Kitchen planners keep asking us for a microwave that goes under the worktop, where nobody wants to stoop to a hinged door or reach over one with hot soup. So we want a built-in microwave drawer: it opens by itself on command, and you lift the dish straight up and out. The front should look plain, with the controls out of sight when not in use but readable by someone standing over them. It goes into the standard cabinet cut-out, 562 wide, 395 high and 597 mm deep, closed everywhere but at the front, and the front has to stay within a 24 inch (610 mm) cabinet.

It must take a 330 x 229 mm baking dish, 4 kg with the food, in at least 30 litres, and put 850 W or more into the food from an ordinary 120 V, 15 A outlet. Opening may take 7 seconds at most, and the drawer must never push anyone with more than 70 N. People will also tug it open by its top edge, say 150 N, and lean on the controls with 50 N; it has to survive both. The US microwave rules apply: no more than 1 mW/cm2 at 50 mm from a new oven, two interlocks, one of them out of reach of a finger or a 100 mm rod, and at least one of them monitored, so that the oven goes dead if it sticks. Two people have to lift it in, so 40 kg is the limit.

We'd make 20,000 a year and need a factory cost under $300. We're a sheet-metal appliance maker, and our presses draw no deeper than 50 mm. Plastic parts are made outside, so keep their tools simple.

---

**Design decisions**

**1. Let the dish and the cut-out set the cavity.** The cavity is 420 wide, 195 high and about 420 mm deep: 34.4 litres. The slides need 65 mm on each side, which makes the body 550 wide. The electrical parts go behind the cavity, in a bay 132 mm deep. Beside it, that bay would leave 562 - 132 - 130 = 300 mm, so the dish would have to lie lengthwise and the drawer run more than 415 mm to clear the front and its open controls.

**2. Move the food and keep the microwaves still.** The door carries an open steel container into a fixed cavity. The alternative is a cavity that slides out under a fixed lid. It needs no container, but its seal would have to slide along the lid, or the lid would have to lift, at every opening.

**3. Run the drawer on three slides outside the seal.** Slides inside the cavity would stand in the field and in the steam. Two run at the sides and one under the middle, on hat brackets that hold them 32 mm off the cavity. Their openings in the face plate then begin 32 mm outside the mouth, beyond the door's choke. The bought slides open 380 mm. The front is 39 mm deep and the open control flap stands out another 46, so 380 - 85 = 295 mm stay clear behind the door, enough for the 229 mm side of the dish.

**4. Drive it with a rack, through a clutch.** A lead screw would lock the drawer in a power cut. A 12 V gear motor turns a 17-tooth pinion of module 1.5, whose pitch radius is 12.75 mm.
- Thrust: 0.5 N m / 0.01275 m = 39 N. I estimate that the loaded drawer needs 31 N.
- Time: 60 rpm gives 80 mm/s, so 380 mm take 4.7 s unloaded and an estimated 5.5 s loaded.
- Limit: a tolerance ring in the pinion slips at 0.8 N m, or 63 N. A hand can therefore open the drawer without power.

**5. Seal the door with a choke, not with contact fingers.** The door panel overlaps the mouth by 8 mm all round. What leaks past meets a slotted channel 15 mm wide. Its path folds under a lip and is about 29 mm long, near the quarter wave of 30.6 mm at 2,450 MHz. A straight channel that long would run into the pane's bed and push the front outwards. The window screen has 1.8 mm holes at 3 mm pitch, which are easy to punch in 0.5 mm sheet. They leave only 28 % of it open, so the view is dim.

**6. Turn the panel's ears into angles.** There is no handle, so a hand pulls at the top edge, 290 mm above the rack's pitch line. A 150 N tug there gives at most 150 N x 0.29 m = 44 N m, which passes through two ears of 1 mm sheet into the side supports. Each ear's edge is turned forward by 11 mm to stiffen it.

**7. Use four switches in two places.** Two sprung latch heads draw the door against the face plate with at most about 6 N each. The right one works the first interlock and the left one tells the controller that the drawer is shut. The rear ends of the side supports work the second interlock and a monitor switch, 430 mm behind the face plate. If the first interlock sticks and the drawer opens while the cook relay is still closed, the monitor shorts the line and blows the fuse.

**8. Breathe only through the front.** Air enters under the pane and through 20 slots low in the face plate. The fan blows it through the magnetron. Part goes through the cavity and takes out the steam; the rest runs through a roof duct. Both leave by six vents between door and fascia.

**9. Hide the controls in a tilting flap.** A push frees it and a spring opens it by 52 degrees. Its key panel slopes 40 degrees to the back when shut, so when open it faces up and 12 degrees towards the user. Fixed ribs stop it, each tied to the axle bearing beside it so that the two do not spread under a leaning hand.

**10. Choose the iron transformer.** It weighs 4.8 kg, which the 40 kg limit allows. An inverter would save mass, but it adds power electronics, and cost decides. The waveguide is 86 x 43 mm inside. Its rear wall stands 18 mm from the antenna's axis, where it tunes out the thick antenna's capacitance.

**Making**
- *Cavity, face plate, brackets:* DC01 steel of 0.8 to 1.5 mm, stamped, folded, spot welded and painted as one body. A drawn cavity is far beyond the 50 mm press limit. Welding asks for lapped flanges and room for electrodes.
- *Door panel, choke ring, waveguide:* drawn, then trimmed and pierced. The waveguide, 43 mm deep, is the deepest. They need round corners and generous radii.
- *Base, case, back cover, side angles:* galvanised steel, stamped and folded, which saves painting. Holes for tapping screws have drawn collars.
- *Visible fronts:* brushed 430 stainless steel, 0.8 mm.
- *Frames, flap housing, ducts, hooks:* injection moulded with draft and even walls. Flame-retardant grades are used near heat and mains.
- *Rack and latch heads:* moulded acetal, which runs dry on the steel pinion and pivot pins. The heads also catch on the hooks' glass-filled PBT, so their wear must be tested.
- *Pinion and clutch hub:* sintered steel.

**Bought parts**

Slides, gear motor, tolerance ring, microswitches, magnetron, transformer, capacitor, diode, noise filter, fan, stirrer motor, thermal cut-outs, humidity sensor, lamp, glass, display, push latch, cord, bushings, wire saddles and fasteners.

**Assembly**
1. Weld the body, mask its threads and earth faces, and paint it.
2. Fit the stirrer, its cover, fan, magnetron and nozzle.
3. Fit the slides, duct seal, ducts and the finished fascia.
4. Build the drawer: welded panel and container, frame with latches, supports, rack, cover, glass and skin.
5. Slide it in, screw it to the rails and tighten the door's six bolts.
6. Fit the drive and set its mesh; fit and set the latch hooks and switch holders.
7. Screw on the loaded base and wire up.
8. Close with back cover, side angles and case. Test earth, interlocks and leakage.

**Check against the brief**
- *Cut-out:* met for the body without its plug; 556 x 377 x 558 mm over the screw heads. Behind the back cover 597 - 558 = 39 mm remain, too few for the 46 mm plug, so the cord needs a flat angled one.
- *Front within 610 mm:* met, 606.
- *Dish:* met; the tray's floor is about 387 x 374 mm, and some 285 mm of its depth lie clear of the open flap.
- *30 litres:* met, 34.4.
- *4 kg:* to be tested with the drawer fully out; the slides are rated at 20 kg.
- *850 W into the food:* to be tested; the magnetron is rated at 950 W.
- *15 A outlet:* to be tested; 1,500 W / 120 V = 12.5 A, and somewhat more at a real power factor.
- *7 s:* to be tested loaded; estimated 5.5 s.
- *70 N:* to be tested; 63 N at the clutch's rated torque, which will scatter. An excess of 12 % breaks the limit, so the ring must slip at 0.65 N m: 0.65 / 0.01275 = 51 N, still above the motor's 39 N. The moving drawer's impact comes on top and must be measured too.
- *150 N tug, 50 N lean:* to be tested, once the ears and support tabs under 44 N m, the slides' stops when a tugged drawer hits them, and the flap's ribs have been worked out.
- *Leakage:* to be tested on a prototype.
- *Interlocks:* met for two, with one out of reach, 430 mm in against a 100 mm rod. Only the first is monitored, which the brief allows. In an opening on command the relay is already off, so a stuck switch stays hidden: not met. The relay must move to the primary's side of the monitor, which costs another lead; whether the monitor's contacts carry the short until the fuse blows is to be tested.
- *Controls:* met for being out of sight when shut. They face up when open, but how well the small display reads from standing height is to be tested.
- *40 kg:* met, 34; a glass tray 5 mm thick adds about 1.5, which makes 35.5.
- *Press depth:* met, 43 of 50 mm.
- *Simple plastic tools:* not shown. The fascia frame's four holes for the skin's screws lie across its draw and need side cores or drilling; the moulder must judge the rest.
- *$300:* not costed; quotes for 20,000 a year must settle it before release. The iron transformer, unpainted galvanised outer sheets, and one bracket and one support used three times each serve it.

**Trade-offs and open points**
- The rear switches let go only after 2.75 mm of travel, and each must be set on every oven. Leakage with the first interlock stuck and the drawer out that far is still to be measured; if it is too high, the levers must let go sooner.
- The drawer is earthed through its slides, which a bond test must confirm.
- Tray and waveguide cover are polypropylene, which is cheap but limits the heat they stand. Hot fat can melt them and burnt splashes light them, so the tray must be heat-resistant glass and the cover mica; both cost more, and the glass is heavier.
- The transformer and the power board need a heat run in a closed cut-out.
- Tools have little room in the rear bay.

**A stuck interlock can still go unseen**

The model that follows still has the old relay wiring, clutch ring, tray, waveguide cover and plug. All five hold up its release.

design.py (build123d, millimetres) builds the pieces and their assembly, and ends with product, the parts list, where each made piece names the folder of its shop programs. Its other words: bodies: what moves as one, the first standing still; joins: how the copies of a body hold; joints: a tree, each at 0 in the pose drawn; holds_by: the pair that keeps a setting, or hand, or load; stops: copies that meet at the end of a range; couples: gears, screws, belts and cables; followers: pushed along until they touch; springs: their two ends; cables: drawn only; order: each copy with the way it comes from, and how far; show: about six seconds of the product at work; stands: false if it is held, hung or bolted down; mounted: what a wall, door or bench holds; carries: the load of its use; yearly: how many are made in a year; spec: the ratings, loads, sizes and flows of such a product. Part 1 of 3:

FILE: design.py
"""Built-in microwave drawer, 24 inch. The origin lies on the face plate's front, in the middle, level with the door's lower edge."""
import math

from build123d import *


# Front
WIDTH, HEIGHT, DOOR_H, FASCIA_Z = 606, 412.5, 324, 335.5
FRONT, SKIN_BACK, SKIN, PLASTIC = -39, -2, 0.8, 2.5  # depths and walls
OPENING_X, OPENING_Z, BEVEL = 253, (15, 301), 2
PANE_X, PANE_Z, PANE_Y, PANE_T = 254, (29, 302.5), -35.5, 4
WINDOW_W, WINDOW_H, WINDOW_Z = 362, 139, 193.5
MESH_PITCH, MESH_HOLE, SCREEN_T = 3, 1.8, 0.5
MESH_COLUMNS, MESH_ROWS = int(WINDOW_W / MESH_PITCH), int(WINDOW_H / MESH_PITCH)
SCREEN_W, SCREEN_H, FILM_W, FILM_H, FILM_T = WINDOW_W + 30, WINDOW_H + 30, WINDOW_W + 9, WINDOW_H + 9, 0.2
INLETS, INLET_Z = [(-250, -173), (-142, -77), (-62.5, 57.5), (71.5, 141), (166, 250)], 20.5
LOUVRES = [(s * x, z + i * 13, length) for x, z, length in ((209, 29, 58), (105, 30, 78)) for s in (-1, 1) for i in range(3)]  # the upper rows
FRAME_PLAY = 1  # at each end of a moulding in its skin, for shrinkage and heat
VENT_PITCH, VENT_W, VENT_Z, BLOCK_X, BLOCK_Z = 57, 45, (319, 329.5), (268, 281), (327.5, 335.4)
FLAP_X, FLAP_TOP, SEAM = 158.5, 401, 2
CLAW_X, CLAW_W, CLAW_L, CLAW_Y, CLAW_RELIEF = 270, 10, 6, SKIN_BACK + 0.1, 1.2  # two tabs hold the fascia skin's top edge to its frame

# Body, for the standard cabinet cut-out of 562 x 395 x 597
BODY_X, BODY_Y, BASE_Z, TOP_Z = 275, 555, 3, 374
THIN, SHEET, ANGLE_T, LAP = 0.8, 1, 1.2, 16
INNER_X, INNER_Y, INNER_Z, FLOOR_Z = BODY_X - THIN, BODY_Y - THIN, TOP_Z - THIN, BASE_Z + SHEET
FACE_X, FACE_FLANGE, ANGLE_X, ANGLE_Z, ANGLE_H = INNER_X - ANGLE_T, 32, 292, 189, 366
CABINET_X, CABINET_Z = 292, 110  # the installer's four screws, 11 from the cut-out's edge
CASE_Z, SKIRT_Z = 26, 44  # where the case's sides end, and the base's flanges under them
RECESS_X, RECESS_Y, RECESS_Z, CORD = -156, 453, 330, (-215, 500)
CORD_D, CORD_HOLE, CABLE_D, CABLE_HOLE = 9.6, (15.9, 14.3), 3, 14.3
GROMMET, GROMMET_HOLE, BUSH_WALL = (60, 30), 19.1, 1.6  # both bushings pass their cables' plugs
SADDLE_X, SADDLE_Y, SADDLE_ROOM, SADDLE_HOLE, SADDLE_TIERS = 219, (150, 280, 410), 15, 4.8, (9, 25.5)  # low voltage below, mains above

# Cavity of 34 litres and what stands on it
CAVITY_X, CAVITY_Y, CAVITY_Z, CEILING = 210, 421, 90, 285
ROOF_Z, REAR_Y, MOUTH_Z, BULKHEAD_X = CEILING + SHEET, CAVITY_Y + THIN, (CAVITY_Z + CEILING) / 2, 270
FEED_Y, STIRRER_Z, MAGNETRON_Y = 210, 292, 485
BACKSHORT = 18  # antenna's axis to the guide's rear wall; this near, the wall tunes out the thick antenna's capacitance
GUIDE_X, GUIDE_Y, GUIDE_Z = 43, (160, MAGNETRON_Y + BACKSHORT), ROOF_Z + 43  # 86 x 43 inside, as WR340
DUCT_X, DUCT_Y, DUCT_Z, DUCT_T, ROOF_LANE = 196, 50, VENT_Z[1] + PLASTIC, 2, 320
SEAL_T, SEAL_GAP, LUG_W, RELIEF_Y = 5, 3.1, 14, 2 * SHEET + 0.3  # the exhaust duct's foot squeezes the foam by 28 to 38 %
LEAD_D, LEADS_BORE, LEADS_HOLE = 1.5, 3.2, 12  # the sensor's three leads fill their grommet
FLUE_X, FLUE_Y, FLUE_Z = (96, 176), (DUCT_Y - 5, 522), DUCT_Z - 4  # the roof duct
TUBE_X, TUBE_Y, FINS_Z = 47, 40, (231, 277)  # the magnetron's yoke, and the air's way through it
FAN_X, FAN_Y, FAN_Z = -100, 488, 220
FAN_SIDE, FAN_T, FAN_FLANGE, FAN_PITCH, FAN_BORE = 120, 38, 5, 105, 115  # standard 120 mm fan
TONGUE_X, TONGUE_Y, STRAP_W = -70, MAGNETRON_Y + TUBE_Y + 11, 20  # the rear left corner of the roof's tongue, which stays the fan's bracket
NOZZLE_L = -TUBE_X - 0.5 - FAN_X - SHEET
CATCH_X, CATCH_Y, CATCH_Z = (TUBE_X + 0.5, FLUE_X[1] + 4), (REAR_Y, MAGNETRON_Y + TUBE_Y + 1), FINS_Z[0] - 5  # the air guide
LAMP, SENSOR, CUTOUT, EARS = (-120, 140), (-80, 26), (-120, 90), 30
TRANSFORMER, CAPACITOR, FILTER, DIODE, EARTH = (160, 495), (72, 495), (0, 490), (70, 55), (-250, 480)
BOARD, BOARD_L, BOARD_W, BOARD_T, STANDOFF_H = (-140, 494), 170, 100, 1.6, 10
BOARD_HOLES = [(i * (BOARD_L / 2 - 5), j * (BOARD_W / 2 - 5)) for i in (-1, 0, 1) for j in (-1, 1)]
MAINS_Y, MAINS_PITCH, MAINS_PLUGS = 31, -9.52, {"cord": -60, "cut-outs": -20, "transformer": 20, "fan": 46}  # first poles on the power board
SIGNAL_Y, SIGNAL_PITCH, SIGNAL_PLUGS = -42, 2, {"motor": -68, "keys": -48, "door": -32, "lamp": -10, "sensor": 10}
MAGNETRON_TABS, CAPACITOR_TABS, FAN_TABS = [(60, s * 6, -82) for s in (-1, 1)], [(0, s * 12, 100) for s in (-1, 1)], [(37, -68, z) for z in (14, 24)]
PRIMARY_TABS, SECONDARY_TABS = [(x, 45, 86) for x in (18, -18)], [(x, -45, 86) for x in (-18, 0, 18)]  # high voltage, then filament
STIRRER_TABS, ROOF_TABS, SENSOR_TABS = [(s * 3.5, 36, 12) for s in (-1, 1)], [(s * 5, 0, 20) for s in (-1, 1)], [(x, 0, 20) for x in (-5, 0, 5)]
LINE_TABS, LOAD_TABS = [[(side * 34, s * 10, 18) for s in (-1, 1)] for side in (-1, 1)]

# Drawer, slides and drive
STROKE, RAIL_Z, RAIL_L, RAIL_Y, RAIL_DEEP, BRACKET_H = 380, 170, 530, 3, 10, 32
RAIL_SEAT = THIN + BRACKET_H
SUPPORT_T, SUPPORT_X, SUPPORT_Y = 2, 31, 430
SUPPORT_OUT = RAIL_SEAT + RAIL_DEEP + SUPPORT_T
TAB_Z, TAB_END = SUPPORT_OUT + 9.7, SUPPORT_OUT + 16.5
LAND, CHOKE_W, CHOKE_D, CHOKE_MOUTH, CHOKE_RIM = 8, 15, 19, 4.8, 34  # the path under the fingers' lips, 29 long, is a quarter wave at 2450 MHz
FINGER_PITCH, FINGER_SLOTS, SLOT_W, SLOT_Y = 22, (19, 9), 3, -15
SLOT_SHIFT = 2  # the two ends' slots are out of line, so that the pan's bottom stays whole until its window is pierced
EAR_SPAN, EAR_RIM = 556, 11  # across the door panel's ears, whose edges are turned forward to keep the door square on its supports
PLATE_Y, COVER_Y, COVER_T, WELL_Y = PANE_Y + PANE_T, -3.5, 2, -26
BIN_X, BIN_Y, BIN_Z, BIN_H = 200, 400, 98, 100
ROLLER_D, ROLLER_T, JOURNAL_D, ROLLER_PLAY, ROLLER_HOLE = 30, 5, 7, 0.3, 5
MODULE, TEETH, RACK_TEETH, RACK_H, RACK_X, BACKLASH = 1.5, 17, 88, 11.5, 23, 0.25
PITCH, RACK_Z = math.pi * MODULE, CAVITY_Z - SUPPORT_OUT
MOTOR_X, MOTOR_Y, MOTOR_Z, MOTOR_OFFSET = 36, 30, RACK_Z - RACK_H - MODULE * TEETH / 2, 7
MOTOR_PLATE, MOTOR_ANGLE, PINION_FACE, HUB_D, HUB_L, SHAFT_D, SHAFT_FLAT = 1.5, 1.5, 8, 17, 7, 6, 2.5
CLUTCH_D, CLUTCH_BORE = 12, 13.5  # shaft and bore for a standard tolerance ring; it slips at 63 N on the drawer
GROOVE_D, GROOVE_W, CIRCLIP_T, HUB_NOSE = 11.5, 1.1, 1, 2.2  # for a DIN 471 circlip 12 x 1, which keeps ring and pinion on their seat
GROOVE_Z, HUB_BORE, HUB_FLAT = -PINION_FACE / 2 - 0.1 - GROOVE_W, SHAFT_D + 0.1, SHAFT_FLAT + 0.05
RACK_Y = MOTOR_Y - 4 * PITCH

# Latches, measured from their pivots
LATCH_X, LATCH_Y, LATCH_Z, LATCH_T, LATCH_TIP, TOOTH_Y, TOOTH_Z = 262, -9, 262, 4, 54, 33, -7.5
HOOK_D, HOOK_Z, HOOK_SEAT, RAMP_Y, RAMP, TAIL_H, TAIL_GAP = 4, -5.2, 31, 27, math.radians(45), 22, 1
HOOK_Y = RAMP_Y - (3 + HOOK_Z) / math.tan(RAMP) - HOOK_D / 2 / math.sin(RAMP)
PIN_D, PIN_L, SPRING_ARM, SPRING_D, SPRING_WIRE, SPRING_L = 3, 16, 18, 7, 0.8, 24
LATCH_REST = -round(math.degrees(TAIL_GAP / TAIL_H), 1)
KEEPER_Z, KEEPER_WINDOW = (-11.5, 27.5), (-5.5, 15)  # its screws, and the window that the head reaches through
SWITCH_T, SWITCH_HOLES, COMMON, BREAKS, MAKES = 10.3, [(-11.1, 5.15), (11.1, -5.15)], (-9, -16), (21.9, 4.5), (21.9, -1.5)  # V3 microswitch, and its tabs' tips
PLUNGER_AT, PLUNGER_TOP, PLUNGER_TRAVEL, PLUNGER_PRESS = 6.3, 10.75, 2.2, 1.9  # the switches under the latches let go after 1.1 of the drawer's travel

# The concealed interlock and the monitor switch, behind the cavity, measured from their levers' pivots
LEVER_ARM, LEVER_PAD, LEVER_R, LEVER_T, LEVER_SWING, STUB_D = 30, 12, 3, 4, 9.5, 4  # they let go after 2.75 of the drawer's travel, and each is set by itself
HOLDER_BOSSES, HOLDER_SEAT = [(-10, -4), (9, 27)], BULKHEAD_X - THIN - CAVITY_X - SUPPORT_OUT + SUPPORT_T / 2

# Flap, measured from its pivot
PIVOT_Y, PIVOT_Z, AXLE_D, FLAP_OPEN, FLAP_PUSH = -35.7, 341.5, 4.8, 52, -2  # pushed in so far, the latch lets go
FLAP_SPRING_D, FLAP_WIRE, FLAP_SPRING_L = 6, 0.6, 27.5
WEDGE_X, WEDGE_Y, WEDGE_Z, PANEL_SLOPE, STAY_X, STAY_L = 138, 29, 58, 40, 154, 22
FLAP_SPRING, PUSH_LATCH, FLAP_CABLE = (-146, 12), (147, 48), (-108, 19)
CLIP_W, CLIP_T, CLIP_REACH, CLIP_BOSS = 10, 1.2, 9.5, 8  # standard P-clip for the key cable
TRIM_T, TRIM_Z, KEYS_L, KEYS_W, LCD_L, LCD_W, LCD_T = 2, 346, 250, 28, 36, 20, 2
FRAME_Y, PUSH_Y = -TRIM_T - PLASTIC, 9
PUSH_BOSS, SPRING_SEAT = -TRIM_T - PIVOT_Y - PUSH_Y, FRONT + SKIN + PLASTIC

# The springs that earth the door's and the fascia's skin; the drawer carries no wire, and is earthed through its slides
EAR_X, EAR_Z, EARTH_D, EARTH_WIRE = 268, (110, 230), 9, 1.2
DOOR_EARTH, FASCIA_EARTH = (EAR_X, 205), (-222, 358)
DOOR_EARTH_L, FASCIA_EARTH_L = -CHOKE_D - SHEET - FRONT - SKIN, -FRONT - SKIN

PILOT, CLEAR, COLLAR = 2.7, 4, 0.9  # holes for 3.5 mm tapping screws
M4_CLEAR, CLINCH, SETTING = 4.5, 5.4, 1.5  # a slot lets its piece be set so far either way
LOW, HIGH = (Align.CENTER, Align.CENTER, Align.MIN), (Align.CENTER, Align.CENTER, Align.MAX)
SIDES, CUT = (-1, 1), Mode.SUBTRACT


def facing(normal, points):
    """Places whose z points along the normal."""
    return [Plane(point, z_dir=normal).location for point in points]


def on_sides(x, points):
    return [place for s in SIDES for place in facing((s, 0, 0), [(s * x, y, z) for y, z in points])]


def behind(places, grip):
    """The nuts' places on screws that clamp so much."""
    return [place * Pos(0, 0, -grip) * Rot(180, 0, 0) for place in places]


def upright(y):
    """A sketch plane in x and z, which looks to the front."""
    return Plane.XZ.offset(-y)


def girth(reach):
    """Length, width and corner radius of an outline this far outside the cavity's mouth."""
    return 2 * (CAVITY_X + reach), CEILING - CAVITY_Z + 2 * reach, reach + 2


UP, DOWN, FORE, AFT, LEFT, RIGHT = (0, 0, 1), (0, 0, -1), (0, -1, 0), (0, 1, 0), (-1, 0, 0), (1, 0, 0)
RAILS = [Location((-CAVITY_X, 0, RAIL_Z), (0, -90, 0)), Location((CAVITY_X, 0, RAIL_Z), (0, 90, 0)), Location((0, 0, CAVITY_Z), (0, 180, 0))]
ANGLES = [Location((0, 0, ANGLE_Z), (0, turn, 0)) for turn in (180, 0)]
LATCHES = [Pos(s * LATCH_X, LATCH_Y, LATCH_Z) for s in SIDES]
HOLDERS = [rail * Pos(-LEVER_ARM - 23, SUPPORT_Y + 2 * LEVER_R, SUPPORT_OUT - SUPPORT_T / 2) for rail in RAILS[:2]]
LATCH_SWITCH = Plane((-SWITCH_T / 2, TOOTH_Y - PLUNGER_AT, TOOTH_Z - PLUNGER_TOP + PLUNGER_PRESS), AFT, RIGHT).location
LEVER_SWITCH = Plane((LEVER_PAD + PLUNGER_AT, LEVER_R + PLUNGER_TOP - PLUNGER_PRESS, -SWITCH_T / 2), LEFT, UP).location
SWITCHES = [latch * LATCH_SWITCH for latch in LATCHES] + [holder * LEVER_SWITCH for holder in HOLDERS]
SWITCH_PEG, SWITCH_BOSS = [Pos(hole) for hole in SWITCH_HOLES]
HOOK_BOSSES = [(HOOK_SEAT, 22), (HOOK_SEAT, -38)]
KEEPER_SCREWS, KEEPER_GRIP = facing(AFT, [(x, PIN_D / 2 + ANGLE_T, z) for x, z in ((-5, KEEPER_Z[0]), (5, KEEPER_Z[0]), (0, KEEPER_Z[1]))]), 11
PIVOT = Pos(0, PIVOT_Y, PIVOT_Z)
PANEL = Pos(0, -PLASTIC, WEDGE_Z) * Rot(-PANEL_SLOPE, 0, 0) * Pos(0, 21, 0)
KEYS = PANEL * Pos(0, 0, -PLASTIC) * Rot(180, 0, 0)
CLIP = Plane((FLAP_CABLE[0] + 18, WEDGE_Y - PLASTIC - CLIP_BOSS, FLAP_CABLE[1]), UP, FORE).location
CLIP_SCREW = CLIP * Pos(0, 0, 2 * CLIP_T)
MOTOR = Plane((MOTOR_X, MOTOR_Y, MOTOR_Z), AFT, (-1, 0, 0)).location
PINION = MOTOR * Pos(0, 0, MOTOR_X - RACK_X)
SET_SCREW, = facing(AFT, [(0, HUB_D / 2, (PINION_FACE + HUB_L) / 2)])
FAN = Plane((FAN_X, FAN_Y, FAN_Z), FORE, (-1, 0, 0)).location
STIRRER_MOTOR = Location((0, FEED_Y, GUIDE_Z + SHEET), (0, 0, 90))
ROOF_UNITS = [Pos(*at, ROOF_Z) for at in (LAMP, SENSOR, CUTOUT)]
MAGNETRON = Pos(0, MAGNETRON_Y, CEILING)
MAGNETRON_CUTOUT = MAGNETRON * Location((0, TUBE_Y, -30), (-90, 0, 0))
TRANSFORMER_SEAT, CAPACITOR_SEAT, FILTER_SEAT = [Pos(*at, FLOOR_Z) for at in (TRANSFORMER, CAPACITOR, FILTER)]
BOARD_SEAT = Pos(*BOARD, BASE_Z + STANDOFF_H)
DIODE_SEAT, EARTH_SEAT = Location((DIODE[0], REAR_Y, DIODE[1]), (-90, 0, -90)), Location((*EARTH, FLOOR_Z + THIN), (0, 0, 90))

RAIL_SCREWS = [Pos(0, y, RAIL_SEAT + 1.2) for y in (40, 210, 380)]
SUPPORT_SCREWS = [Pos(0, y, SUPPORT_OUT) for y in (70, 240, 410)]
TAB_SCREWS = facing(AFT, [(s * 10, SUPPORT_T - CHOKE_D, TAB_Z) for s in SIDES])
RACK_SCREWS = facing(DOWN, [(-RACK_X, y, SUPPORT_OUT - SUPPORT_T) for y in (13, 216, 419)])
FRAME_SCREWS = facing(AFT, [(s * x, -CHOKE_D, z) for s in SIDES for x, z in ((EAR_X, EAR_Z[0]), (EAR_X, EAR_Z[1]), (45, 42))])
COVER_SCREWS = facing(AFT, [(s * 288, WELL_Y + COVER_T, z) for s in SIDES for z in (50, 150, LATCH_Z + SPRING_ARM)])
HOOK_SCREWS = on_sides(FACE_X, [(LATCH_Y + y, LATCH_Z + z) for y, z in HOOK_BOSSES])
HOLDER_SCREWS = [holder * Pos(x, y, HOLDER_SEAT + THIN) for holder in HOLDERS for x, y in HOLDER_BOSSES]
SWITCH_SCREWS = behind([SWITCHES[0] * SWITCH_BOSS], 0) + [place * SWITCH_BOSS * Pos(0, 0, SWITCH_T) for place in SWITCHES[1:]]
ANGLE_SCREWS = on_sides(BODY_X, [(9, ANGLE_Z + z) for z in (-150, 0, 150)])
SKIRT_SCREWS = on_sides(BODY_X, [(y, (CASE_Z + SKIRT_Z) / 2) for y in (150, 400)])
REAR_SCREWS = on_sides(BODY_X, [(BODY_Y - 9, z) for z in (110, 300)])
TOP_SCREWS = facing(UP, [(s * 130, 9, TOP_Z) for s in SIDES])
BACK_SCREWS = facing(AFT, [(x, BODY_Y, 14) for x in (-245, 0, 245)])
RECESS_SCREWS = facing(AFT, [(CORD[0] + s * 35, BODY_Y, RECESS_Z - 9) for s in SIDES])
BRACKET_SCREWS = facing(UP, [(CORD[0], RECESS_Y - 11, TOP_Z)]) + facing(LEFT, [(-BODY_X, CORD[1], RECESS_Z - 10)])
BASE_SCREWS = facing(DOWN, [(x, y, BASE_Z) for y in (9, CAVITY_Y + 9) for x in (-180, 0, 180)])
TRANSFORMER_SCREWS = facing(DOWN, [(TRANSFORMER[0] + i * 44, TRANSFORMER[1] + j * 43, BASE_Z) for i in SIDES for j in SIDES])
CAPACITOR_SCREWS = facing(DOWN, [(CAPACITOR[0], CAPACITOR[1] + s * 36, BASE_Z) for s in SIDES])
FILTER_SCREWS = facing(DOWN, [(FILTER[0], FILTER[1] + s * 32, BASE_Z) for s in SIDES])
FLUE_SCREWS = facing(UP, [(sum(FLUE_X) / 2 + s * 25, CATCH_Y[1] + 2.5, ROOF_Z + DUCT_T) for s in SIDES])
HANGER_SCREWS = facing(UP, [(x, CAVITY_Y + LAP + 6, ROOF_Z) for x in (GUIDE_X + 30, CATCH_X[1] + 2)])  # the air guide's front
DIODE_SCREW = facing(AFT, [(DIODE[0], REAR_Y + THIN, DIODE[1])])
MAGNETRON_SCREWS = facing(UP, [(i * 57, MAGNETRON_Y + j * 17.5, ROOF_Z + SHEET) for i in SIDES for j in SIDES])
CUTOUT_SCREWS = [MAGNETRON_CUTOUT * Pos(s * EARS / 2, 0, SHEET) for s in SIDES]
FAN_HOLES = [Pos(i * FAN_PITCH / 2, j * FAN_PITCH / 2) for i in (1, -1) for j in SIDES]  # the rear pair also holds the nozzle
FAN_SCREWS = behind([FAN * hole for hole in FAN_HOLES[:2]], SHEET) + behind([FAN * hole for hole in FAN_HOLES[2:]], SHEET + DUCT_T)
MOTOR_SCREWS = [MOTOR * Pos(0, -MOTOR_OFFSET, MOTOR_PLATE) * Rot(0, 0, turn) * Pos(15.5, 0) for turn in (30, 150, 210, 330)]  # the gearbox takes 3 of thread at most
DRIVE_SCREWS = facing(RIGHT, [(MOTOR_X + MOTOR_ANGLE, MOTOR_Y + s * 13, 68) for s in SIDES])
FASCIA_PAD, *FASCIA_SCREWS = facing(AFT, [(x, SHEET, 358) for x in (0, -250, -195, 195, 250)])
TRIM_SCREWS = facing(FORE, [(x, -TRIM_T, FASCIA_Z) for x in (-39.5, 82.5)])
SKIN_SCREWS = facing(DOWN, [(s * x, -9.5, FASCIA_Z) for s in SIDES for x in (188, 235)])
ROOF_STUDS = [unit * Pos(s * EARS / 2, 0, -SHEET) for unit in ROOF_UNITS for s in SIDES]
GUIDE_STUDS = [STIRRER_MOTOR * Pos(s * EARS, 0, -SHEET) for s in SIDES]
DUCT_STUDS = [Pos(x, DUCT_Y + 8, CEILING) for x in (11 - DUCT_X, FLUE_X[0] - 14, DUCT_X - 11)]
LEADS, = facing(AFT, [(SENSOR[0], DUCT_Y, ROOF_LANE)])
STANDOFFS = [Pos(BOARD[0] + x, BOARD[1] + y, BASE_Z) for x, y in BOARD_HOLES]
RIVETS = facing(DOWN, [(i * 76, FEED_Y + j * 45, CEILING - SHEET) for i in SIDES for j in SIDES])
ROLLERS = on_sides(BIN_X, [(BIN_Y - 12, CAVITY_Z + ROLLER_D / 2)])
SADDLES = facing(UP, [(s * SADDLE_X, y, ROOF_Z) for s in SIDES for y in SADDLE_Y])
BASE_RIBS = [((x, y, BASE_Z), 14, 160, BASE_Z) for x in (-235, -120, 120, 235) for y in (125, 315)]  # middle, length in x and y, height
CASE_RIBS = [((x, y, TOP_Z), 190, 20, 2) for x in (-120, 120) for y in (90, 180, 270, 360)]
DOOR_BED = ((0, FRONT, sum(OPENING_Z) / 2), 2 * (OPENING_X - BEVEL), OPENING_Z[1] - OPENING_Z[0] - 2 * BEVEL, -BEVEL)

PANEL_PAN = (Plane((0, -CHOKE_D, MOUTH_Z), RIGHT, AFT), *girth(LAND), CHOKE_D, SHEET)  # flange, length, width, corner, depth, thickness
RING_PAN = (Plane((0, THIN - CHOKE_D, MOUTH_Z), RIGHT, AFT), *girth(LAND + CHOKE_W + THIN), CHOKE_D - THIN + COVER_Y, THIN)
GUIDE_PAN = (Plane((0, sum(GUIDE_Y) / 2, ROOF_Z + SHEET), RIGHT, UP), 2 * (GUIDE_X + SHEET), GUIDE_Y[1] - GUIDE_Y[0] + 2 * SHEET, 12, GUIDE_Z - ROOF_Z, SHEET)


def at_rails(places):
    return [rail * place for rail in RAILS for place in places]


def folded(axis, points, t, start, end):
    """Sheet folded about one axis. The points trace one face, the metal lies to their left, the inside radius is t."""
    face = [Vector(point) for point in points]
    left = [Vector(0, 0, 1).cross(b - a).normalized() for a, b in zip(face, face[1:])]
    back = [p + (a + b) * (t / (1 + a.dot(b))) for p, a, b in zip(face, left[:1] + left, left + left[-1:])]
    with BuildSketch(mode=Mode.PRIVATE) as section:
        with BuildLine():
            Polyline(face + back[::-1], close=True)
        make_face()
        for i, (a, b) in enumerate(zip(left, left[1:]), 1):
            inner, outer = (back[i], face[i]) if a.cross(b).Z > 0 else (face[i], back[i])
            for corner, radius in ((inner, t), (outer, 2 * t)):
                fillet(section.vertices().sort_by_distance(corner)[0], radius)
    plane = {"x": Plane.YZ.offset(start), "y": upright(start), "z": Plane.XY.offset(start)}[axis]
    add(Solid.extrude(plane * section.face(), [(end - start) * (axis == name) for name in "xyz"]))


def block(x, y, z, mode=Mode.ADD):
    """A box between three pairs of coordinates."""
    with Locations((sum(x) / 2, sum(y) / 2, sum(z) / 2)):
        Box(abs(x[1] - x[0]), abs(y[1] - y[0]), abs(z[1] - z[0]), mode=mode)


def drafted(x, z, root, tip, draft=1, mode=Mode.ADD, upward=False):
    """A box of a moulding, which narrows along y from its root to its tip; upward, y and z change places."""
    (x0, x1), (z0, z1), lean = sorted(x), sorted(z), abs(tip - root) * math.tan(math.radians(draft))
    ends = [Wire.make_polygon([(u, v, y) if upward else (u, y, v) for u, v in ((x0 + k, z0 + k), (x1 - k, z0 + k), (x1 - k, z1 - k), (x0 + k, z1 - k))])
            for y, k in ((root, 0), (tip, lean))]
    add(Solid.make_loft(ends, ruled=True), mode=mode)


def pan(plane, length, width, corner, depth, t, inside, span=0):
    """All that lies under the outer or the inner face of a pan drawn up from its flange; the inside radii are 2 t. At a span, the flange's ends turn down."""
    inset = t * inside
    with BuildPart() as form:
        Box(span - 2 * inset if span else length + 200, width + 200, 20, align=HIGH)
        if span:
            fillet(form.edges().filter_by(Axis.Y).group_by(Axis.Z)[-1], 3 * t - inset)
        with BuildSketch():
            RectangleRounded(length - 2 * inset, width - 2 * inset, corner - inset)
        extrude(amount=depth)
        fillet(form.edges().group_by(Axis.Z)[-1], 3 * t - inset)
        fillet(form.faces().filter_by(Axis.Z).sort_by(Axis.Z)[1].inner_wires()[0].edges(), 2 * t + inset)
    return plane.offset(-inset) * form.part


def drawn(sizes, span=0):
    add(pan(*sizes, inside=False, span=span) - pan(*sizes, inside=True, span=span))


def bosses(places, d, length, mode=Mode.ADD):
    """Round bosses with 1 degree of draft: d across at each place, and wider towards their roots behind it."""
    with Locations(*places):
        Cone(d / 2 + length * math.tan(math.radians(1)), d / 2, length, align=HIGH, mode=mode)


def holes(places, d, depth=5):
    """Holes along the shanks of screws at these places."""
    with Locations(*places), Locations((0, 0, 1)):
        Cylinder(d / 2, depth + 1, align=HIGH, mode=CUT)


def collars(places, grip, t):
    """Holes for tapping screws that clamp so much, each with a collar drawn out behind the sheet."""
    with Locations(*places), Locations((0, 0, -grip - t)):
        Cylinder((PILOT + t) / 2, COLLAR, align=HIGH)
    holes(places, PILOT, grip + t + COLLAR)


def slots(places, d, way):
    """Holes along the shanks of screws, drawn out this way so that a piece can be set."""
    with BuildSketch(*[Plane(place.position, way, Plane(place).z_dir) for place in places], mode=Mode.PRIVATE) as slot:
        SlotCenterToCenter(2 * SETTING, d)
    extrude(slot.sketch, -5, mode=CUT)


def emboss(ribs, outward, t, corner=5):
    """Ribs pressed out of a panel's outer face, or into it if their height is negative, with walls at 45 degrees."""
    for middle, length, width, height in ribs:
        way = Vector(outward) * math.copysign(1, height)
        with BuildSketch(Plane(Vector(middle) + way * (abs(height) + t * (height < 0)), (1, 0, 0), -way), mode=Mode.PRIVATE) as crest:
            RectangleRounded(length, width, corner)
        rib = extrude(crest.sketch, abs(height), taper=-45, mode=Mode.PRIVATE)
        add(rib)
        add(rib.translate(-way * t), mode=CUT)


def double_d(d, flats):
    """The hole for a strain relief bush."""
    with BuildSketch(mode=Mode.PRIVATE) as hole:
        Circle(d / 2)
        Rectangle(2 * d, flats, mode=Mode.INTERSECT)
    return hole.sketch


def make_face_plate():
    with BuildPart() as plate:
        folded("z", [(-FACE_X, FACE_FLANGE), (-FACE_X, 0), (FACE_X, 0), (FACE_X, FACE_FLANGE)], SHEET, FLOOR_Z + 2, INNER_Z - 2)
        folded("x", [(LAP, INNER_Z), (0, INNER_Z), (0, FLOOR_Z), (LAP, FLOOR_Z)], SHEET, 2 - FACE_X, FACE_X - 2)
        with BuildSketch(upright(SHEET)) as cuts:
            with Locations(*[(s * (37 + i * VENT_PITCH), sum(VENT_Z) / 2) for s in SIDES for i in range(3)]):
                Trapezoid(VENT_W, VENT_Z[1] - VENT_Z[0], 62, rotation=180)
            with Locations((0, MOUTH_Z)):
                Rectangle(2 * CAVITY_X, CEILING - CAVITY_Z)
            with Locations(*[(s * (CAVITY_X + 41), RAIL_Z) for s in SIDES]):
                Rectangle(18, 2 * SUPPORT_X + 4)
            with Locations((0, RACK_Z + 4)):
                Rectangle(2 * SUPPORT_X + 4, 18)
            with Locations(*[(s * LATCH_X, LATCH_Z + 1.5) for s in SIDES]):
                Rectangle(LATCH_T + 5, 26)
            fillet(cuts.vertices(), 1.5)
            with Locations((RACK_X, RACK_Z - 7)):  # too close round the rack for a finger
                RectangleRounded(16, 15, 1.5)
            with Locations(*[(s * (15 + i * 11.8), 18.5) for s in SIDES for i in range(4)]):
                SlotOverall(16.5, 6.5, rotation=90)
            for x, z, length in LOUVRES:
                with Locations((x, z)):
                    SlotOverall(length, 8.5)
            with Locations(*[(x, 20.5) for x in (-250, 0, 250)]):
                Circle(3)
            with Locations((FLAP_CABLE[0], PIVOT_Z + FLAP_CABLE[1])):
                Circle(CABLE_HOLE / 2)
        extrude(amount=SHEET, mode=CUT)
        holes(FASCIA_SCREWS + TRIM_SCREWS, CLEAR)
        slots(HOOK_SCREWS, CLEAR, AFT)
        for places, grip in ((ANGLE_SCREWS, THIN + ANGLE_T), (TOP_SCREWS, THIN), (BASE_SCREWS[:3], SHEET)):
            collars(places, grip, SHEET)
    return plate.part


def make_cavity_wrap():
    edge, rear = CAVITY_X + LAP, CAVITY_Y
    with BuildPart() as wrap:
        folded("y", [(edge, CEILING), (CAVITY_X, CEILING), (CAVITY_X, CAVITY_Z), (-CAVITY_X, CAVITY_Z), (-CAVITY_X, CEILING), (-edge, CEILING)], THIN, SHEET + 2 * THIN, rear - 2 * THIN)
        folded("x", [(rear, CAVITY_Z - LAP), (rear, CAVITY_Z), (SHEET, CAVITY_Z), (SHEET, CAVITY_Z - LAP)], THIN, 2 - CAVITY_X, CAVITY_X - 2)
        for s in SIDES:
            folded("z", [(s * edge, rear), (s * CAVITY_X, rear), (s * CAVITY_X, SHEET), (s * edge, SHEET)][::s], THIN, CAVITY_Z + 2, CEILING - 3)
        holes(SADDLES, SADDLE_HOLE)
    return wrap.part


def make_cavity_roof():
    with BuildPart() as roof:
        folded("x", [(SHEET, CEILING + LAP), (SHEET, CEILING), (CAVITY_Y + LAP, CEILING)], SHEET, -CAVITY_X - LAP, CAVITY_X + LAP)
        block((TONGUE_X, CATCH_X[1] + 9), (CAVITY_Y, TONGUE_Y), (CEILING, ROOF_Z))  # the tongue that carries the magnetron and the air guide
        with BuildSketch(Plane.XY.offset(CEILING)):
            with Locations((0, FEED_Y)):
                RectangleRounded(78, 90, 8)
            with Locations((0, MAGNETRON_Y)):
                Circle(15)
            with Locations((sum(FLUE_X) / 2, FLUE_Y[1] - 41)):  # from the air guide into the roof duct
                RectangleRounded(72, 72, 6)
            with Locations(*[(SENSOR[0] + s * 58, SENSOR[1]) for s in SIDES]), GridLocations(5, 5, 14, 7):  # steam outlets, either side of the sensor
                Circle(1.5)
            with Locations(LAMP), GridLocations(4.5, 4.5, 4, 5):
                Circle(1.5)
        extrude(amount=SHEET, mode=CUT)
        holes(MAGNETRON_SCREWS, M4_CLEAR)
        holes(RIVETS + FLUE_SCREWS + HANGER_SCREWS, CLEAR)
        holes(SADDLES, SADDLE_HOLE + 1)
        holes(ROOF_STUDS, 3)
        holes([place * Pos(0, 0, SHEET) for place in DUCT_STUDS], 4)
    return roof.part


def make_cavity_back():
    """It reaches across the case as a bulkhead, and leads the cold air to the transformer."""
    flange = CAVITY_Y + 51
    with BuildPart() as back:
        folded("x", [(CAVITY_Y + LAP, CEILING), (CAVITY_Y, CEILING), (CAVITY_Y, FLOOR_Z), (CAVITY_Y + LAP, FLOOR_Z)], THIN, -CAVITY_X - LAP, CAVITY_X + LAP)
        folded("z", [(-BULKHEAD_X, flange), (-BULKHEAD_X, CAVITY_Y), (BULKHEAD_X, CAVITY_Y), (BULKHEAD_X, flange)], THIN, FLOOR_Z + 2, CEILING - 2)
        with BuildSketch(upright(REAR_Y)):
            with Locations((0, RACK_Z)):
                RectangleRounded(2 * SUPPORT_X + 8, 34, 4)
            with Locations(*[(s * (CAVITY_X + 39), RAIL_Z) for s in SIDES]):
                RectangleRounded(18, 2 * SUPPORT_X + 6, 2)
            with Locations((TRANSFORMER[0] + 5, 42)):
                RectangleRounded(160, 56, 8)
            with Locations((BOARD[0], 30)):
                RectangleRounded(50, 24, 8)
            with Locations((sum(CATCH_X) / 2, sum(FINS_Z) / 2)), GridLocations(5, 5, 23, 9):  # air inlet
                Circle(1.5)
            with Locations(GROMMET):
                Circle(GROMMET_HOLE / 2)
        extrude(amount=THIN, mode=CUT)
        slots(HOLDER_SCREWS, CLEAR, AFT)
        collars(BASE_SCREWS[3:], SHEET, THIN)
        collars(DIODE_SCREW, THIN, THIN)
    return back.part


def make_waveguide():
    with BuildPart() as guide:
        drawn(GUIDE_PAN)
        with BuildSketch(GUIDE_PAN[0]):
            RectangleRounded(2 * (GUIDE_X + 23), GUIDE_Y[1] - GUIDE_Y[0] + 2 * LAP, 16)
        extrude(amount=GUIDE_Z, both=True, mode=Mode.INTERSECT)
        holes([STIRRER_MOTOR], 13)
        holes(GUIDE_STUDS, 4)
        holes(MAGNETRON_SCREWS, M4_CLEAR)
    return guide.part


def make_slide_bracket():
    top = RAIL_SEAT - SHEET
    with BuildPart() as bracket:
        folded("y", [(-33, THIN), (-18, THIN), (-18, top), (18, top), (18, THIN), (33, THIN)], SHEET, 20, 400)
        collars(RAIL_SCREWS, 1.2, SHEET)
    return bracket.part


def make_motor_angle():
    with BuildPart() as angle:
        folded("y", [(MOTOR_X + 22, CAVITY_Z - THIN), (MOTOR_X, CAVITY_Z - THIN), (MOTOR_X, 56)], MOTOR_ANGLE, MOTOR_Y - 21, MOTOR_Y + 21)
        slots(DRIVE_SCREWS, M4_CLEAR, UP)  # these set the pinion's mesh
    return angle.part


def make_motor_plate():
    with BuildPart() as plate:
        with BuildSketch(Plane.YZ.offset(MOTOR_X)), Locations((MOTOR_Y, 43)):
            RectangleRounded(42, 66, 4)
        extrude(amount=-MOTOR_PLATE)
        holes([MOTOR * Pos(0, 0, MOTOR_PLATE)], 12.3)
        holes(MOTOR_SCREWS, 3.4)
        holes(DRIVE_SCREWS, CLINCH)
    return plate.part


def make_fan_bracket():
    with BuildPart() as bracket:
        folded("z", [(FAN_X, FAN_Y + 63), (FAN_X, REAR_Y), (FAN_X + LAP + 2, REAR_Y)], SHEET, FAN_Z - 63, FAN_Z + 63)
        folded("y", [(TONGUE_X + LAP, CEILING), (FAN_X, CEILING), (FAN_X, FAN_Z)], SHEET, TONGUE_Y - STRAP_W, TONGUE_Y)  # the strap to the roof
        holes([FAN], FAN_BORE)
        holes(FAN_SCREWS, M4_CLEAR)
    return bracket.part


def make_funnel(wall=0.0):
    """The air's way from the fan's outlet to the magnetron's fins, or all within a wall round it."""
    ends = ((0, (0, 0), FAN_BORE + 1, FAN_BORE + 1, 22), (NOZZLE_L, (FAN_Y - MAGNETRON_Y, FAN_Z - sum(FINS_Z) / 2 + 0.5), 74, FINS_Z[1] - FINS_Z[0] - 1, 4))
    with BuildPart() as funnel:
        for z, (x, y), length, width, corner in ends:
            with BuildSketch(Plane.XY.offset(z)) as end:
                with Locations((x, y + 0.3 * wall)):  # the steep side needs more, measured across
                    Rectangle(length + 2.1 * wall, width + 2.6 * wall)
                chamfer(end.vertices(), corner + 0.4 * wall)
        loft(ruled=True)
    return funnel.part


def make_nozzle():
    with BuildPart() as nozzle:
        with BuildSketch(), Locations((-FAN_PITCH / 2, 0)):
            RectangleRounded(17, FAN_SIDE + 4, 5)
        extrude(amount=DUCT_T)
        add(make_funnel(DUCT_T))
        add(make_funnel(), mode=CUT)
        holes([hole * Pos(0, 0, DUCT_T) for hole in FAN_HOLES[2:]], M4_CLEAR)
    return nozzle.part


def make_roof_duct():
    """A channel, open below, from the air guide to the exhaust duct."""
    (left, right), (front, rear) = FLUE_X, FLUE_Y
    with BuildPart() as duct:
        drafted(FLUE_X, FLUE_Y, ROOF_Z, FLUE_Z, upward=True)
        block((left + 4, right - 4), (rear - 1, rear + 13), (ROOF_Z, ROOF_Z + DUCT_T))
        drafted((left + DUCT_T, right - DUCT_T), (front - 5, rear - DUCT_T), ROOF_Z, FLUE_Z - DUCT_T, mode=CUT, upward=True)
        holes(FLUE_SCREWS, CLEAR)
    return duct.part


def make_air_guide():
    """A box under the roof's tongue, which catches the magnetron's air and shares it between cavity and roof duct."""
    (left, right), (front, rear) = CATCH_X, CATCH_Y
    pillar, ear = [place * Pos(0, 0, -SHEET) for place in HANGER_SCREWS]
    with BuildPart() as guide:
        drafted(CATCH_X, CATCH_Y, CEILING, CATCH_Z, 0.6, upward=True)
        bosses([place * Pos(0, 0, -DUCT_T - SHEET - 13) * Rot(180, 0, 0) for place in FLUE_SCREWS] + behind([ear], 13), 7, 13)
        for x, y in (((left + DUCT_T, right - DUCT_T), (front - 5, rear - DUCT_T)), ((left - 5, left + 20), (MAGNETRON_Y - TUBE_Y + 1, rear - DUCT_T))):
            drafted(x, y, CEILING, CATCH_Z + DUCT_T, 0.6, CUT, upward=True)
        block(CATCH_X, (front, CAVITY_Y + LAP + 1), (CEILING - 2 * THIN, CEILING), CUT)  # clears the cavity back's flange
        bosses([pillar], 7.5, CEILING - CATCH_Z - DUCT_T)  # carries the floor beside the open side
        bosses([pillar * Pos(0, 0, -10)], 4, CEILING - CATCH_Z, CUT)  # cored from below
        holes(FLUE_SCREWS + HANGER_SCREWS, PILOT, 14)
    return guide.part


def make_stirrer():
    with BuildPart() as vane:
        folded("y", [(-34, 9), (-20, 0), (20, 0), (30, 14)], THIN, -12, 12)
        with BuildSketch():
            add(flatted(5.8, 2.4))
        extrude(amount=THIN, mode=CUT)
    return vane.part


def make_waveguide_cover():
    with BuildPart() as cover:
        with BuildSketch(Plane.XY.offset(CEILING - SHEET)), Locations((0, FEED_Y)):
            RectangleRounded(172, 112, 8)
        extrude(amount=SHEET)
        holes(RIVETS, CLEAR + 1)
    return cover.part


def make_exhaust_duct():
    half, top, rear = DUCT_X, DUCT_Z, DUCT_Y
    with BuildPart() as duct:
        drafted((-half, half), (ROOF_Z, top), SHEET, rear)
        drafted((2 - half, half - 2), (ROOF_Z - 5, top - 2), SHEET, rear - 2, mode=CUT)
        drafted((-half - 5, half + 5), (ROOF_Z - 5, ROOF_Z + SEAL_GAP), SHEET, rear, -0.6, CUT)  # the foot stands on the seal
        block((-half, half), (SHEET, RELIEF_Y), (ROOF_Z, CEILING + LAP + 0.3), CUT)  # clears the roof's flange
        with BuildSketch(upright(rear)), Locations((sum(FLUE_X) / 2, ROOF_Z)):  # takes the roof duct's nose
            Trapezoid(FLUE_X[1] - FLUE_X[0] + 0.6, FLUE_Z - ROOF_Z + 0.3, 89, align=(Align.CENTER, Align.MIN))
        extrude(amount=2, mode=CUT)
        holes([LEADS], LEADS_HOLE)
        for x, y, _ in [place.position for place in DUCT_STUDS]:  # forked lugs reach down to the roof and set the squeeze; their slots let the duct grow with heat
            block((x - LUG_W / 2, x + LUG_W / 2), (rear - DUCT_T, rear), (ROOF_Z, ROOF_Z + SEAL_T))
            drafted((x - LUG_W / 2, x + LUG_W / 2), (ROOF_Z, ROOF_Z + DUCT_T), rear, y + 5, 0.6)
            with BuildSketch(Plane.XY.offset(ROOF_Z)), Locations((x, y + 3)):
                SlotCenterToCenter(6, M4_CLEAR + 1, rotation=90)
            extrude(amount=DUCT_T, mode=CUT)
        bosses(behind(TRIM_SCREWS, 14), 8, 11)
        for place in TRIM_SCREWS:
            drafted((place.position.X - 3.2, place.position.X + 3.2), (top - 1.5, FASCIA_Z), SHEET, 11)
        holes(TRIM_SCREWS, PILOT, 14)
    return duct.part


def make_duct_seal():
    """A frame of soft, self-adhesive EPDM sponge under the exhaust duct's foot, drawn at its free thickness."""
    front, rear = 3 * SHEET, DUCT_Y + 4
    with BuildPart() as seal:
        with BuildSketch(Plane.XY.offset(ROOF_Z)):
            with Locations((0, (front + rear) / 2)):
                RectangleRounded(2 * DUCT_X + 8, rear - front, 1)
            with Locations((0, SENSOR[1])):  # round the steam outlets
                RectangleRounded(2 * DUCT_X - 12, 34, 1, mode=CUT)
            with Locations((sum(FLUE_X) / 2, DUCT_Y)):
                Rectangle(FLUE_X[1] - FLUE_X[0], 20, mode=CUT)
            with Locations(*[(place.position.X, DUCT_Y - DUCT_T) for place in DUCT_STUDS]):
                Rectangle(LUG_W, 10, align=(Align.CENTER, Align.MIN), mode=CUT)
        extrude(amount=SEAL_T)
    return seal.part

def make_base():
    with BuildPart() as base:
        folded("y", [(-INNER_X, SKIRT_Z), (-INNER_X, BASE_Z), (INNER_X, BASE_Z), (INNER_X, SKIRT_Z)], SHEET, FACE_FLANGE + 1, INNER_Y - 2)
        folded("x", [(SHEET, BASE_Z), (INNER_Y, BASE_Z), (INNER_Y, 23)], SHEET, 2 - INNER_X, INNER_X - 2)
        emboss(BASE_RIBS, DOWN, SHEET)
        holes(BASE_SCREWS + [Pos(*EARTH, FLOOR_Z)], CLEAR)
        holes(TRANSFORMER_SCREWS + CAPACITOR_SCREWS + FILTER_SCREWS, M4_CLEAR)
        holes(STANDOFFS, 4.2)
        collars(SKIRT_SCREWS + BACK_SCREWS, THIN, SHEET)
    return base.part


def make_case():
    with BuildPart() as case:
        folded("y", [(BODY_X, CASE_Z), (BODY_X, TOP_Z), (-BODY_X, TOP_Z), (-BODY_X, CASE_Z)], THIN, 3, BODY_Y)
        block((-BODY_X, RECESS_X), (RECESS_Y, BODY_Y), (RECESS_Z, TOP_Z), CUT)
        with BuildSketch(Plane.YZ), Locations(*[(0, LATCH_Z + z) for y, z in HOOK_BOSSES]):  # leaves the latch hooks' screws free
            SlotCenterToCenter(2 * (LATCH_Y + HOOK_SEAT + SETTING), 9)
        extrude(amount=BODY_X, both=True, mode=CUT)
        emboss(CASE_RIBS, UP, THIN)
        holes(ANGLE_SCREWS + SKIRT_SCREWS + REAR_SCREWS + TOP_SCREWS + BRACKET_SCREWS, CLEAR)
    return case.part


def make_back_cover():
    edge, flange = INNER_X - 2 * THIN, BODY_Y - LAP
    with BuildPart() as cover:
        folded("z", [(INNER_X, flange), (INNER_X, BODY_Y), (-INNER_X, BODY_Y), (-INNER_X, flange)], THIN, SKIRT_Z + 1, INNER_Z - 2 * THIN)
        folded("x", [(BODY_Y, BASE_Z), (BODY_Y, INNER_Z), (flange, INNER_Z)], THIN, -edge, edge)
        block((-BODY_X, RECESS_X), (flange, BODY_Y), (RECESS_Z, TOP_Z), CUT)
        holes(BACK_SCREWS + RECESS_SCREWS, CLEAR)
        collars(REAR_SCREWS, THIN, THIN)
    return cover.part


def make_cord_bracket():
    """Screwed to the back cover, and to the case's top and side, so that three edges take the cord's pull."""
    left, front, rear, top, floor = SHEET - INNER_X, RECESS_Y - SHEET, INNER_Y - SHEET, INNER_Z - SHEET, RECESS_Z - SHEET
    with BuildPart() as bracket:
        folded("x", [(front - LAP, top), (front, top), (front, floor), (rear, floor), (rear, floor - LAP)], SHEET, left + SHEET, RECESS_X - SHEET)
        folded("y", [(CORD[0], floor), (RECESS_X + SHEET, floor), (RECESS_X + SHEET, top)], SHEET, RECESS_Y + SHEET, rear - 2 * SHEET)
        folded("y", [(left, floor - LAP), (left, floor), (CORD[0], floor)], SHEET, RECESS_Y + SHEET, BODY_Y - LAP - 1)
        with BuildSketch(Plane.XY.offset(floor)), Locations(CORD):
            add(double_d(*CORD_HOLE))
        extrude(amount=SHEET, mode=CUT)
        collars(RECESS_SCREWS + BRACKET_SCREWS, THIN, SHEET)
    return bracket.part


def make_side_angle():
    with BuildPart() as angle:
        folded("z", [(FACE_X, LAP), (FACE_X, 0), (ANGLE_X, 0)], ANGLE_T, -ANGLE_H / 2, ANGLE_H / 2)
        holes([Pos(0, 0, -ANGLE_Z) * place for place in ANGLE_SCREWS], CLEAR)
        with BuildSketch(upright(ANGLE_T)), Locations(*[(CABINET_X, s * CABINET_Z) for s in SIDES]):  # ears for the cabinet's screws
            RectangleRounded(14, 24, 4)
        extrude(amount=ANGLE_T)
        holes(facing(FORE, [(CABINET_X, 0, s * CABINET_Z) for s in SIDES]), M4_CLEAR)
    return angle.part


def skin_pan(low, high):
    """A stainless front with its four edges folded back."""
    half = WIDTH / 2
    folded("x", [(SKIN_BACK, high), (FRONT, high), (FRONT, low), (SKIN_BACK, low)], SKIN, 2 * SKIN - half, half - 2 * SKIN)
    folded("z", [(-half, SKIN_BACK), (-half, FRONT), (half, FRONT), (half, SKIN_BACK)], SKIN, low + 2 * SKIN, high - 2 * SKIN)


def make_door_skin():
    _, length, width, _ = DOOR_BED
    with BuildPart() as skin:
        skin_pan(0, DOOR_H)
        emboss([DOOR_BED], FORE, SKIN, 1.5)  # its wall is the bevel round the pane
        with BuildSketch(upright(0)), Locations((0, sum(OPENING_Z) / 2)):
            RectangleRounded(length - 2 * SKIN, width - 2 * SKIN, 0.7)
        extrude(amount=-FRONT, mode=CUT)
    return skin.part


def make_door_frame():
    half, low, high, face, back = WIDTH / 2 - SKIN - FRAME_PLAY, SKIN + 0.5, DOOR_H - SKIN - 0.5, FRONT + SKIN, PLATE_Y + PLASTIC
    pocket_x, pocket_z, inside = PANE_X + 1.5, (OPENING_Z[0] - 1, PANE_Z[1] + 1.5), face + PLASTIC
    keeper = LATCH_Y + PIN_D / 2
    with BuildPart() as frame:
        drafted((-half, half), (low, high), SKIN_BACK, face)
        fillet(frame.edges().group_by(Axis.Y)[0], 1)
        drafted((PLASTIC - half, half - PLASTIC), (low + PLASTIC, high - PLASTIC), SKIN_BACK, inside, mode=CUT)
        bosses([place * Pos(0, 0, -SHEET) for place in FRAME_SCREWS], 7, -CHOKE_D - SHEET - inside)
        holes(FRAME_SCREWS, PILOT, -CHOKE_D - inside)
        drafted((-pocket_x - 3, pocket_x + 3), (pocket_z[0] - 2, pocket_z[1] + 2), inside, back)
        for s, latch in zip(SIDES, LATCHES):  # the latch heads' bearings, a box on either side of each, and the springs' guides
            bosses([latch * place * Pos(0, 0, -ANGLE_T) for place in KEEPER_SCREWS], 7, keeper - inside)
            for side in SIDES:
                drafted([s * LATCH_X + side * x for x in (LATCH_T / 2 - 0.1, 11)], (LATCH_Z - 8.5, LATCH_Z + 8.5), inside, keeper, 0.6)
                drafted([s * LATCH_X + side * x for x in (4.7, PIN_L / 2)], (LATCH_Z - 6.2, LATCH_Z + 6.2), inside if side == s else back, keeper, -0.6, CUT)
            with BuildSketch(Plane.YZ.offset(s * LATCH_X)), Locations((keeper, LATCH_Z)):  # the pin's bed, open to the back
                SlotCenterToCenter(PIN_D, PIN_D + 0.1)
            extrude(amount=PIN_L / 2, both=True, mode=CUT)
            holes([latch * place for place in KEEPER_SCREWS], PILOT, KEEPER_GRIP)
            bosses([latch * place * Pos(0, 0, -KEEPER_GRIP) for place in KEEPER_SCREWS], 3.4, -FRONT, CUT)  # cored from the front, under the skin
            bosses(facing(AFT, [(s * LATCH_X, inside + 14, LATCH_Z + SPRING_ARM)]), 4.2, 14)
        drafted((-pocket_x, pocket_x), pocket_z, face, PLATE_Y, mode=CUT)  # the pane's bed
        window_x, window_z = WINDOW_W / 2, (WINDOW_Z - WINDOW_H / 2, WINDOW_Z + WINDOW_H / 2)
        drafted((-window_x - 2, window_x + 2), (window_z[0] - 2, window_z[1] + 2), back, COVER_Y, 0.6)
        drafted((-window_x, window_x), window_z, PLATE_Y, COVER_Y, -0.6, CUT)
        for x in INLETS:
            block(x, (PLATE_Y, back), (INLET_Z, PANE_Z[0]), CUT)
        bosses([place * Pos(0, 0, -COVER_T) for place in COVER_SCREWS], 7, WELL_Y - inside)
        holes(COVER_SCREWS, PILOT, 10.5)
        tube = facing(AFT, [(DOOR_EARTH[0], inside + 13, DOOR_EARTH[1])])  # guides the earth spring
        bosses(tube, EARTH_D + 4, 13)
        bosses(tube, EARTH_D + 0.4, 13 + PLASTIC, CUT)
    return frame.part


def make_pane():
    with BuildPart() as pane:
        block((-PANE_X, PANE_X), (PANE_Y, PLATE_Y), PANE_Z)
    return pane.part


def make_door_panel():
    """A drawn pan: its face seals the cavity, its wall and flange are the choke's inner wall and floor, and its ears carry the door."""
    with BuildPart() as panel:
        drawn(PANEL_PAN, EAR_SPAN)
        with BuildSketch(upright(0)):
            with Locations((0, MOUTH_Z)):
                RectangleRounded(*girth(CHOKE_RIM))
            with Locations((0, sum(EAR_Z) / 2)):
                Rectangle(WIDTH, EAR_Z[1] - EAR_Z[0] + 18)
            with Locations((0, CAVITY_Z)):
                RectangleRounded(108, 2 * TAB_END, 6)
            with Locations((0, WINDOW_Z)):
                RectangleRounded(FILM_W + 1, FILM_H + 1, 3.5, mode=CUT)
        extrude(amount=CHOKE_D + EAR_RIM, mode=Mode.INTERSECT)
        fillet(panel.edges().filter_by(Axis.X).group_by(Axis.Y)[0], 3)
        holes(FRAME_SCREWS, CLEAR)
        holes(at_rails(TAB_SCREWS), CLINCH)
    return panel.part


def make_choke_ring():
    """The choke's outer wall and the lip that turns in from it, slotted into fingers."""
    length, width, _ = girth(LAND + CHOKE_W)
    with BuildPart() as ring:
        drawn(RING_PAN)
        with BuildSketch(upright(0)), Locations((0, MOUTH_Z)):
            RectangleRounded(*girth(CHOKE_RIM))
            RectangleRounded(*girth(LAND + CHOKE_MOUTH), mode=CUT)
        extrude(amount=-FRONT, mode=Mode.INTERSECT)
        with BuildSketch(upright(0)), Locations((0, MOUTH_Z)):
            with GridLocations(FINGER_PITCH, 0, FINGER_SLOTS[0], 1):
                Rectangle(SLOT_W, width + 4)
            with Locations(*[(s * length / 2, s * SLOT_SHIFT) for s in SIDES]), GridLocations(0, FINGER_PITCH, 1, FINGER_SLOTS[1]):
                Rectangle(2 * CHOKE_W, SLOT_W)
        extrude(amount=-SLOT_Y, mode=CUT)
    return ring.part


def make_window_film():
    with BuildPart() as film:
        with BuildSketch():
            RectangleRounded(FILM_W, FILM_H, 3)
        extrude(amount=FILM_T)
    return film.part


def make_window_screen():
    lap = (SCREEN_W - MESH_COLUMNS * MESH_PITCH) / 2
    with BuildSketch() as column:
        Rectangle(MESH_PITCH, SCREEN_H)
        with GridLocations(0, MESH_PITCH, 1, MESH_ROWS):
            Circle(MESH_HOLE / 2, mode=CUT)
    with BuildSketch() as laps, GridLocations(SCREEN_W - lap, 0, 2, 1):
        Rectangle(lap, SCREEN_H)
    sheet = Shell([place * column.face() for place in GridLocations(MESH_PITCH, 0, MESH_COLUMNS, 1)] + laps.faces())
    return Part([Solid.thicken(sheet, SCREEN_T, normal_override=UP)])


def make_choke_cover():
    half, back = WIDTH / 2 - 5, COVER_Y + COVER_T
    with BuildPart() as cover:
        with BuildSketch(upright(back)):
            with Locations((0, DOOR_H / 2)):
                RectangleRounded(2 * half, DOOR_H - 9, 2)
            with Locations((0, MOUTH_Z)):
                RectangleRounded(*girth(LAND + 0.5), mode=CUT)
            with Locations(*[(s * (CAVITY_X + 39), RAIL_Z) for s in SIDES]):
                RectangleRounded(16, 2 * SUPPORT_X + 2, 1, mode=CUT)
            with Locations((0, INLET_Z + 3.5)):  # the air's way in, and the way for the bottom support and its screws
                RectangleRounded(2 * OPENING_X + 4, 21, 3, mode=CUT)
            with Locations((0, RACK_Z - 2)):
                RectangleRounded(2 * SUPPORT_X + 2, 31, 1, mode=CUT)
            for x, z, length in LOUVRES[1::3] + LOUVRES[2::3]:
                with Locations((x, z)):
                    SlotOverall(length, 8.5, mode=CUT)
            with Locations(*[(s * LATCH_X, LATCH_Z + 2.3) for s in SIDES]):
                Rectangle(LATCH_T + 1, 22, mode=CUT)
            with Locations(*[(i * (CABINET_X + 3), ANGLE_Z + j * CABINET_Z) for i in SIDES for j in SIDES]):  # clears the cabinet's screws
                SlotOverall(20, 14, mode=CUT)
        extrude(amount=COVER_T)
        for reach, taper, mode in ((LAND + 2.5, 0.6, Mode.ADD), (LAND + 0.5, -0.6, CUT)):  # the rim that stands in the choke's mouth
            with BuildSketch(upright(COVER_Y)), Locations((0, MOUTH_Z)):
                RectangleRounded(*girth(reach))
            extrude(amount=10, taper=taper, mode=mode)
        holes([place * Pos(0, 0, CHOKE_D - SUPPORT_T) for place in at_rails(TAB_SCREWS)[:4]], 10)  # the door is set through these
        wells = [place * Rot(180, 0, 0) for place in COVER_SCREWS]
        bosses([place * Pos(0, 0, COVER_T) for place in wells], 12, COVER_Y - WELL_Y)
        bosses(wells, 8.5, COVER_Y - WELL_Y, CUT)
        holes(COVER_SCREWS, CLEAR)
    return cover.part
